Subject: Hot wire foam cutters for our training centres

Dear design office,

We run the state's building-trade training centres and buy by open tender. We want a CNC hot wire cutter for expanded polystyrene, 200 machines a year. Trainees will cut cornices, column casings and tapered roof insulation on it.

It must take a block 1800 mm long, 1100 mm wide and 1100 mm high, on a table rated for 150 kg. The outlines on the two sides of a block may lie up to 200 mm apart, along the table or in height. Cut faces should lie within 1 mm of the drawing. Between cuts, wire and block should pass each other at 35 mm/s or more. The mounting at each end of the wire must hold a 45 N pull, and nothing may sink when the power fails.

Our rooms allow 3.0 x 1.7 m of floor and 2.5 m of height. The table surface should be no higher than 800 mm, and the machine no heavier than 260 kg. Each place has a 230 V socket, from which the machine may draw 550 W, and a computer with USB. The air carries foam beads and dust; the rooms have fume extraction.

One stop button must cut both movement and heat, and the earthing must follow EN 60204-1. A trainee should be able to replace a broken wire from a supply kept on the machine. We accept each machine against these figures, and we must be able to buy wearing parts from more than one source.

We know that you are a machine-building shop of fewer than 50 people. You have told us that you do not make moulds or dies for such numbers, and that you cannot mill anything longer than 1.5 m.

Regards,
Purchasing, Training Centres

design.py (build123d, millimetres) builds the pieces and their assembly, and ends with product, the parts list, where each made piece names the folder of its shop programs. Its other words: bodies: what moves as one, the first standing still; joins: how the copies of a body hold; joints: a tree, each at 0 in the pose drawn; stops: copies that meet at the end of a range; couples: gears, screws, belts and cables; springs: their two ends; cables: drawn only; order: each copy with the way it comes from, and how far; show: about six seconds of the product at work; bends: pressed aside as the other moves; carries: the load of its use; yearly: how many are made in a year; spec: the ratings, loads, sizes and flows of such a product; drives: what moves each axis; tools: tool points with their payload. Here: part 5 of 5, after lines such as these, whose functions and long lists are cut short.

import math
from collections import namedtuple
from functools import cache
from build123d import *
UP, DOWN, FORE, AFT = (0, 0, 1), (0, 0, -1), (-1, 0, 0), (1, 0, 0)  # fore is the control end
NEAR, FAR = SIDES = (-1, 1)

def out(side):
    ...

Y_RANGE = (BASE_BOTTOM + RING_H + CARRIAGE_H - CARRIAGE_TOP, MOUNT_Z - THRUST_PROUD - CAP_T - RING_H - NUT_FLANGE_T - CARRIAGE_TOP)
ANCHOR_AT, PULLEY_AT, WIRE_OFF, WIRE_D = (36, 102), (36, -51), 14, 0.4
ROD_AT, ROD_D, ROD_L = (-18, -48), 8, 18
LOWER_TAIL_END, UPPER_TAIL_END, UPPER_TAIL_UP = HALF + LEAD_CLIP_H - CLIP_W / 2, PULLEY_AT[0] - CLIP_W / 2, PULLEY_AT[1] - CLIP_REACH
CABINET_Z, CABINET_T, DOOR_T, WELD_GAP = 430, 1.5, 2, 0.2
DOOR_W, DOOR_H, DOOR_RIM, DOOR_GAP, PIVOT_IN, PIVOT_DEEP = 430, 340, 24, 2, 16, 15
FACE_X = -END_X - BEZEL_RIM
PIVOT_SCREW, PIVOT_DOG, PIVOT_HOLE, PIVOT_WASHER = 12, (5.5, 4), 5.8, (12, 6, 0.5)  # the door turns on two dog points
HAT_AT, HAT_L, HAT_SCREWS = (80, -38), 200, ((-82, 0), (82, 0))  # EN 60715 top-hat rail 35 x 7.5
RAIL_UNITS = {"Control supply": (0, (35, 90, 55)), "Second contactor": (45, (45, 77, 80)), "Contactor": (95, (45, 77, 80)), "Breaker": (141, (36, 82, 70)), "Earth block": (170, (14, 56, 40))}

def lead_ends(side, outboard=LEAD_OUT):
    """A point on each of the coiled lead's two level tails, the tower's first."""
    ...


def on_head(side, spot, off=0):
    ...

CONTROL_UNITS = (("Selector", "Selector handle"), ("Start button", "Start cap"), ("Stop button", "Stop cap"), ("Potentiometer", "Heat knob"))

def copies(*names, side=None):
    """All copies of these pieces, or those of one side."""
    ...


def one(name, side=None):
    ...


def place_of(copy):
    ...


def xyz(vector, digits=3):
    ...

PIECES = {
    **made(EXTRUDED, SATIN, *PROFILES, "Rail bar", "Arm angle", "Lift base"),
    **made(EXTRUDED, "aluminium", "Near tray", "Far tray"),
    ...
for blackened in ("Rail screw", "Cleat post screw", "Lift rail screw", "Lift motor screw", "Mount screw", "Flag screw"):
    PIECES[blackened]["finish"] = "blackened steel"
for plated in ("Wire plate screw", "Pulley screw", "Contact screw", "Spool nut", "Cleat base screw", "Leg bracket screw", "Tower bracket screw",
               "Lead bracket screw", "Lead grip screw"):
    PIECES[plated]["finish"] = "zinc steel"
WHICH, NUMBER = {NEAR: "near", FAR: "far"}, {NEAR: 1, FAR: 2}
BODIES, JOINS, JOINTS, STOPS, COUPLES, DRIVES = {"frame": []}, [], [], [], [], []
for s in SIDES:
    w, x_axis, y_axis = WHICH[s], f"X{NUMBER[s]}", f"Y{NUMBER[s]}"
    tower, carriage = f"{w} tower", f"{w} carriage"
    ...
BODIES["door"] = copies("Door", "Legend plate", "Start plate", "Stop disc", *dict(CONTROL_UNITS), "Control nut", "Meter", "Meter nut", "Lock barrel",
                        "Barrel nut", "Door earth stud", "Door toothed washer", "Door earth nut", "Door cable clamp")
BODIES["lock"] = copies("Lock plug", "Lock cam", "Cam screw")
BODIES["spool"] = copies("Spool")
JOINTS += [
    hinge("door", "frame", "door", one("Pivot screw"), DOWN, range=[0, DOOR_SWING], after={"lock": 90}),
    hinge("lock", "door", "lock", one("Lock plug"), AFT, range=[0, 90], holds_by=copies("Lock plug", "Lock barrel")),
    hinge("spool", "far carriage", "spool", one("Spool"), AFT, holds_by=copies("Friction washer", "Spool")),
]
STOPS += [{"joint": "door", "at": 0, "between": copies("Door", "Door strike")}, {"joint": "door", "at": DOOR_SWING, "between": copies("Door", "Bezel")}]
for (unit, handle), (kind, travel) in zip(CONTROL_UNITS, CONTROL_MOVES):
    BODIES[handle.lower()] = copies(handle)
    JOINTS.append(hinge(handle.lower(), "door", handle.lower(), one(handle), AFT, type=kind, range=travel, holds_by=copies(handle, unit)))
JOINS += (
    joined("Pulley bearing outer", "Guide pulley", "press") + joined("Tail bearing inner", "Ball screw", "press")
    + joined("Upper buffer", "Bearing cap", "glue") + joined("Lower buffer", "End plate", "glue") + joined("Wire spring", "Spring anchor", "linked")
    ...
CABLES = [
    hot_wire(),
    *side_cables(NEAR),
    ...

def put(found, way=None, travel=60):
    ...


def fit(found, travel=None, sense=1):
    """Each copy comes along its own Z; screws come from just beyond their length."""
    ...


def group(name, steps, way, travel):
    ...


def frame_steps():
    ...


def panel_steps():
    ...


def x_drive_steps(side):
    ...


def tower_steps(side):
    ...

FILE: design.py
def cabinet_steps():
    back = (put(copies("Back plate")) + put(copies("Board standoff", "Back plate nut"), AFT)
            + fit(copies("Motor supply", "Wire supply", "Supply screw", "Hat rail", "Mains filter", "Switchgear screw", "Motion board", "Heat board", "Board screw", "Driver", "Driver screw"))
            + [step for copy in copies(*RAIL_UNITS) for step in put(copy, out(NEAR), HAT_L)] + fit(copies("Duct", "Duct screw", "Duct lid"), 120))
    door = (put(copies("Door")) + put(copies("Door earth stud"), FORE)
            + fit(copies("Door toothed washer", "Door earth nut", "Door cable clamp", "Legend plate", "Start plate", "Stop disc", "Meter", "Meter nut"), 35)
            + [step for unit in (*CONTROL_UNITS, ("Lock barrel", "Lock plug")) for step in put(copies(*unit), FORE)]
            + fit(copies("Control nut", "Barrel nut", "Lock cam", "Cam screw"), 50))
    # On the bench the door is hooked behind the strike and swung shut; its pivots are then screwed in through roof and floor.
    hang = {"put": ["@door"], "turn": {"at": [FACE_X + DOOR_RIM, -DOOR_W / 2, CABINET_Z], "axis": list(UP), "angle": 4}, "path": [[0, 12, 0], [-100, 0, 0]]}
    cabinet = (put(copies("Cabinet box")) + fit(copies("Plate standoff", "Box earth stud"), 20, -1) + fit(copies("Cabinet nut"))
               + put(copies("Pivot block", "Door strike"), FORE) + put(copies("Bezel"), FORE) + fit(copies("Grommet", "Box gland"), 15)
               + [{"put": [copy], "path": [[0, 60, 0], [-150, 0, 0]]} for copy in copies("Box gland nut", "Box toothed washer", "Box earth nut")]
               + group("back plate", back, FORE, 200) + fit(copies("Back plate screw")) + fit(copies("USB socket"), 30)
               + [{"put": copies("Socket nut"), "path": [[0, 0, 30], [-150, 0, 0]]}, {"put": copies("Wall cable clamp"), "path": [[0, -40, 0], [-150, 0, 0]]}]
               + [{"put": [seal], "path": [[2, 0, 0], xyz(place_of(seal).x_axis.direction * -20), [-30, 0, 0]]} for seal in copies("Long seal", "Side seal")]
               + [{"group": "door", "steps": door}, hang] + put(copies("Pivot washer"), FORE, 30) + fit(copies("Pivot screw"), PIVOT_SCREW + 3))
    return (put(copies("Cabinet bracket"), AFT) + fit(copies("Cabinet bracket screw"), 60)
            + [{"group": "cabinet", "steps": cabinet}, {"put": ["@cabinet"], "path": [[0, 0, 5], [-220, 0, 0]]}]
            + put(copies("Cabinet spacer"), AFT, 130) + fit(copies("Cabinet floor screw", "Cabinet roof screw")))


ORDER = (frame_steps() + cabinet_steps() + panel_steps() + x_drive_steps(NEAR) + x_drive_steps(FAR) + tower_steps(NEAR) + tower_steps(FAR)
         + [step for copy in copies("Deck board") for step in fit(copy)]
         + fit(copies("Deck screw", "Deck mat", "End tape", "Side tape", "Mains plug"), 30) + [{"put": copies("Wire spring"), "in_place": "opened"}])


def cut_to(x, y, seconds, taper=0, steady=True):
    return {"move": {"X1": round(x), "Y1": round(y), "X2": round(x), "Y2": round(y + taper)}, "seconds": seconds, "steady": steady}


COLUMN_X, COLUMN_Y, COLUMN_R, TABLE_Y = -300, -800, 350, Y_RANGE[0] + 12
SHOW = [
    cut_to(COLUMN_X, COLUMN_Y + COLUMN_R, 0.8, steady=False),
    *[cut_to(COLUMN_X - COLUMN_R * math.sin(math.radians(a)), COLUMN_Y + COLUMN_R * math.cos(math.radians(a)), 0.2) for a in range(30, 361, 30)],
    cut_to(300, -450, 0.6, taper=-150), cut_to(1100, TABLE_Y, 0.9), cut_to(300, TABLE_Y, 0.7), cut_to(0, 0, 1.1, steady=False),
]

product = {
    "name": "CNC hot wire foam cutter",
    "yearly": 200,
    "pieces": PIECES,
    "bodies": BODIES,
    # Set screws, motor, idler and pivot screws take thread locker, and pressed outer rings retaining compound; not listed
    "joins": JOINS,
    # The spring serves tapers up to 280. If the wire's ends move further apart, as when an axis stalls, the spool slips and pays out wire.
    "joints": JOINTS,
    "stops": STOPS,
    "couples": COUPLES,
    "drives": DRIVES,
    "tools": [{"on": one("Eyelet", s), "at": xyz(on_head(s, ROD_AT, WIRE_OFF)), "payload_kg": 4.5} for s in SIDES],
    "springs": [{"copy": one("Coiled lead", s), "from": [f"{WHICH[s]} tower", xyz(low)], "to": [f"{WHICH[s]} carriage", xyz(high)]}
                for s in SIDES for low, high in [lead_ends(s, LOWER_TAIL_END + 1)]],
    "bends": [[seal, one("Door")] for seal in copies("Side seal")],
    # Rails
    #   230 V, 3 A: plug, cord, breaker C10, main switch on the door, filter; from there to the control supply and, through two contactors in series, to both 36 V supplies.
    #   36 V, 9.7 A from the motor supply: four 4.2 A drivers set to 3 A, each by its own pair of 1 mm2.
    #   36 V, 5.9 A from the wire supply, floating: heat board and wire, pulses of 3.1 A at 8 to 92% duty.
    #   24 V, 1.5 A from the control supply: motion board, eight sensors, both contactors' coils. 5 V, 0.5 A is made on the motion board.
    # Loads
    #   X1, X2 motors, 3 A: drivers 1 and 3, by 6 mm cables of 4 x 0.75 mm2 through the grommets.
    #   Y1, Y2 motors, 3 A: drivers 2 and 4, by like cables with an earth core, through tray, drag chain and the guide post's outer slot.
    #   Wire: heat board, a 1.5 mm2 lead through each chain, connector, coiled lead, ring lug, contact rod, eyelet.
    #   It heats only while the knob's switch is on and the controller asks for heat; a fast move, a limit, a stop or a job's end takes that request back.
    #   Limit sensors: the motion board's eight optocouplers, by three-core 3 mm leads. The motors have no brakes or encoders.
    #   Stop button: in series with both contactors' coils, so it cuts motors and wire; the green button pulls them in again,
    #   through the mirror contacts of both, so a welded contactor blocks it.
    #   Knob and meter: heat board, by leads that loop at the door's hinge. Computer: USB from the cabinet's floor, under the stop button.
    #   Earth: cord to earth block and back plate; from there own leads to both supplies, box, door, inlet panel and frame.
    #   Low-voltage wiring lies in the duct; the sheathed mains wiring runs apart from it, below and in front.
    "cables": CABLES,
    "order": ORDER,
    "show": SHOW,
    "carries": [{"on": copies("Deck board"), "newtons": 1470}],
    "spec": {"grams": 218000, "size": [None, None, 2200], "volts": 230, "watts": 550,
             "loads": [{"on": one("Wire plate", s), "newtons": 45, "way": list(out(-s)), "at": xyz(on_head(s, PULLEY_AT))} for s in SIDES]},
}
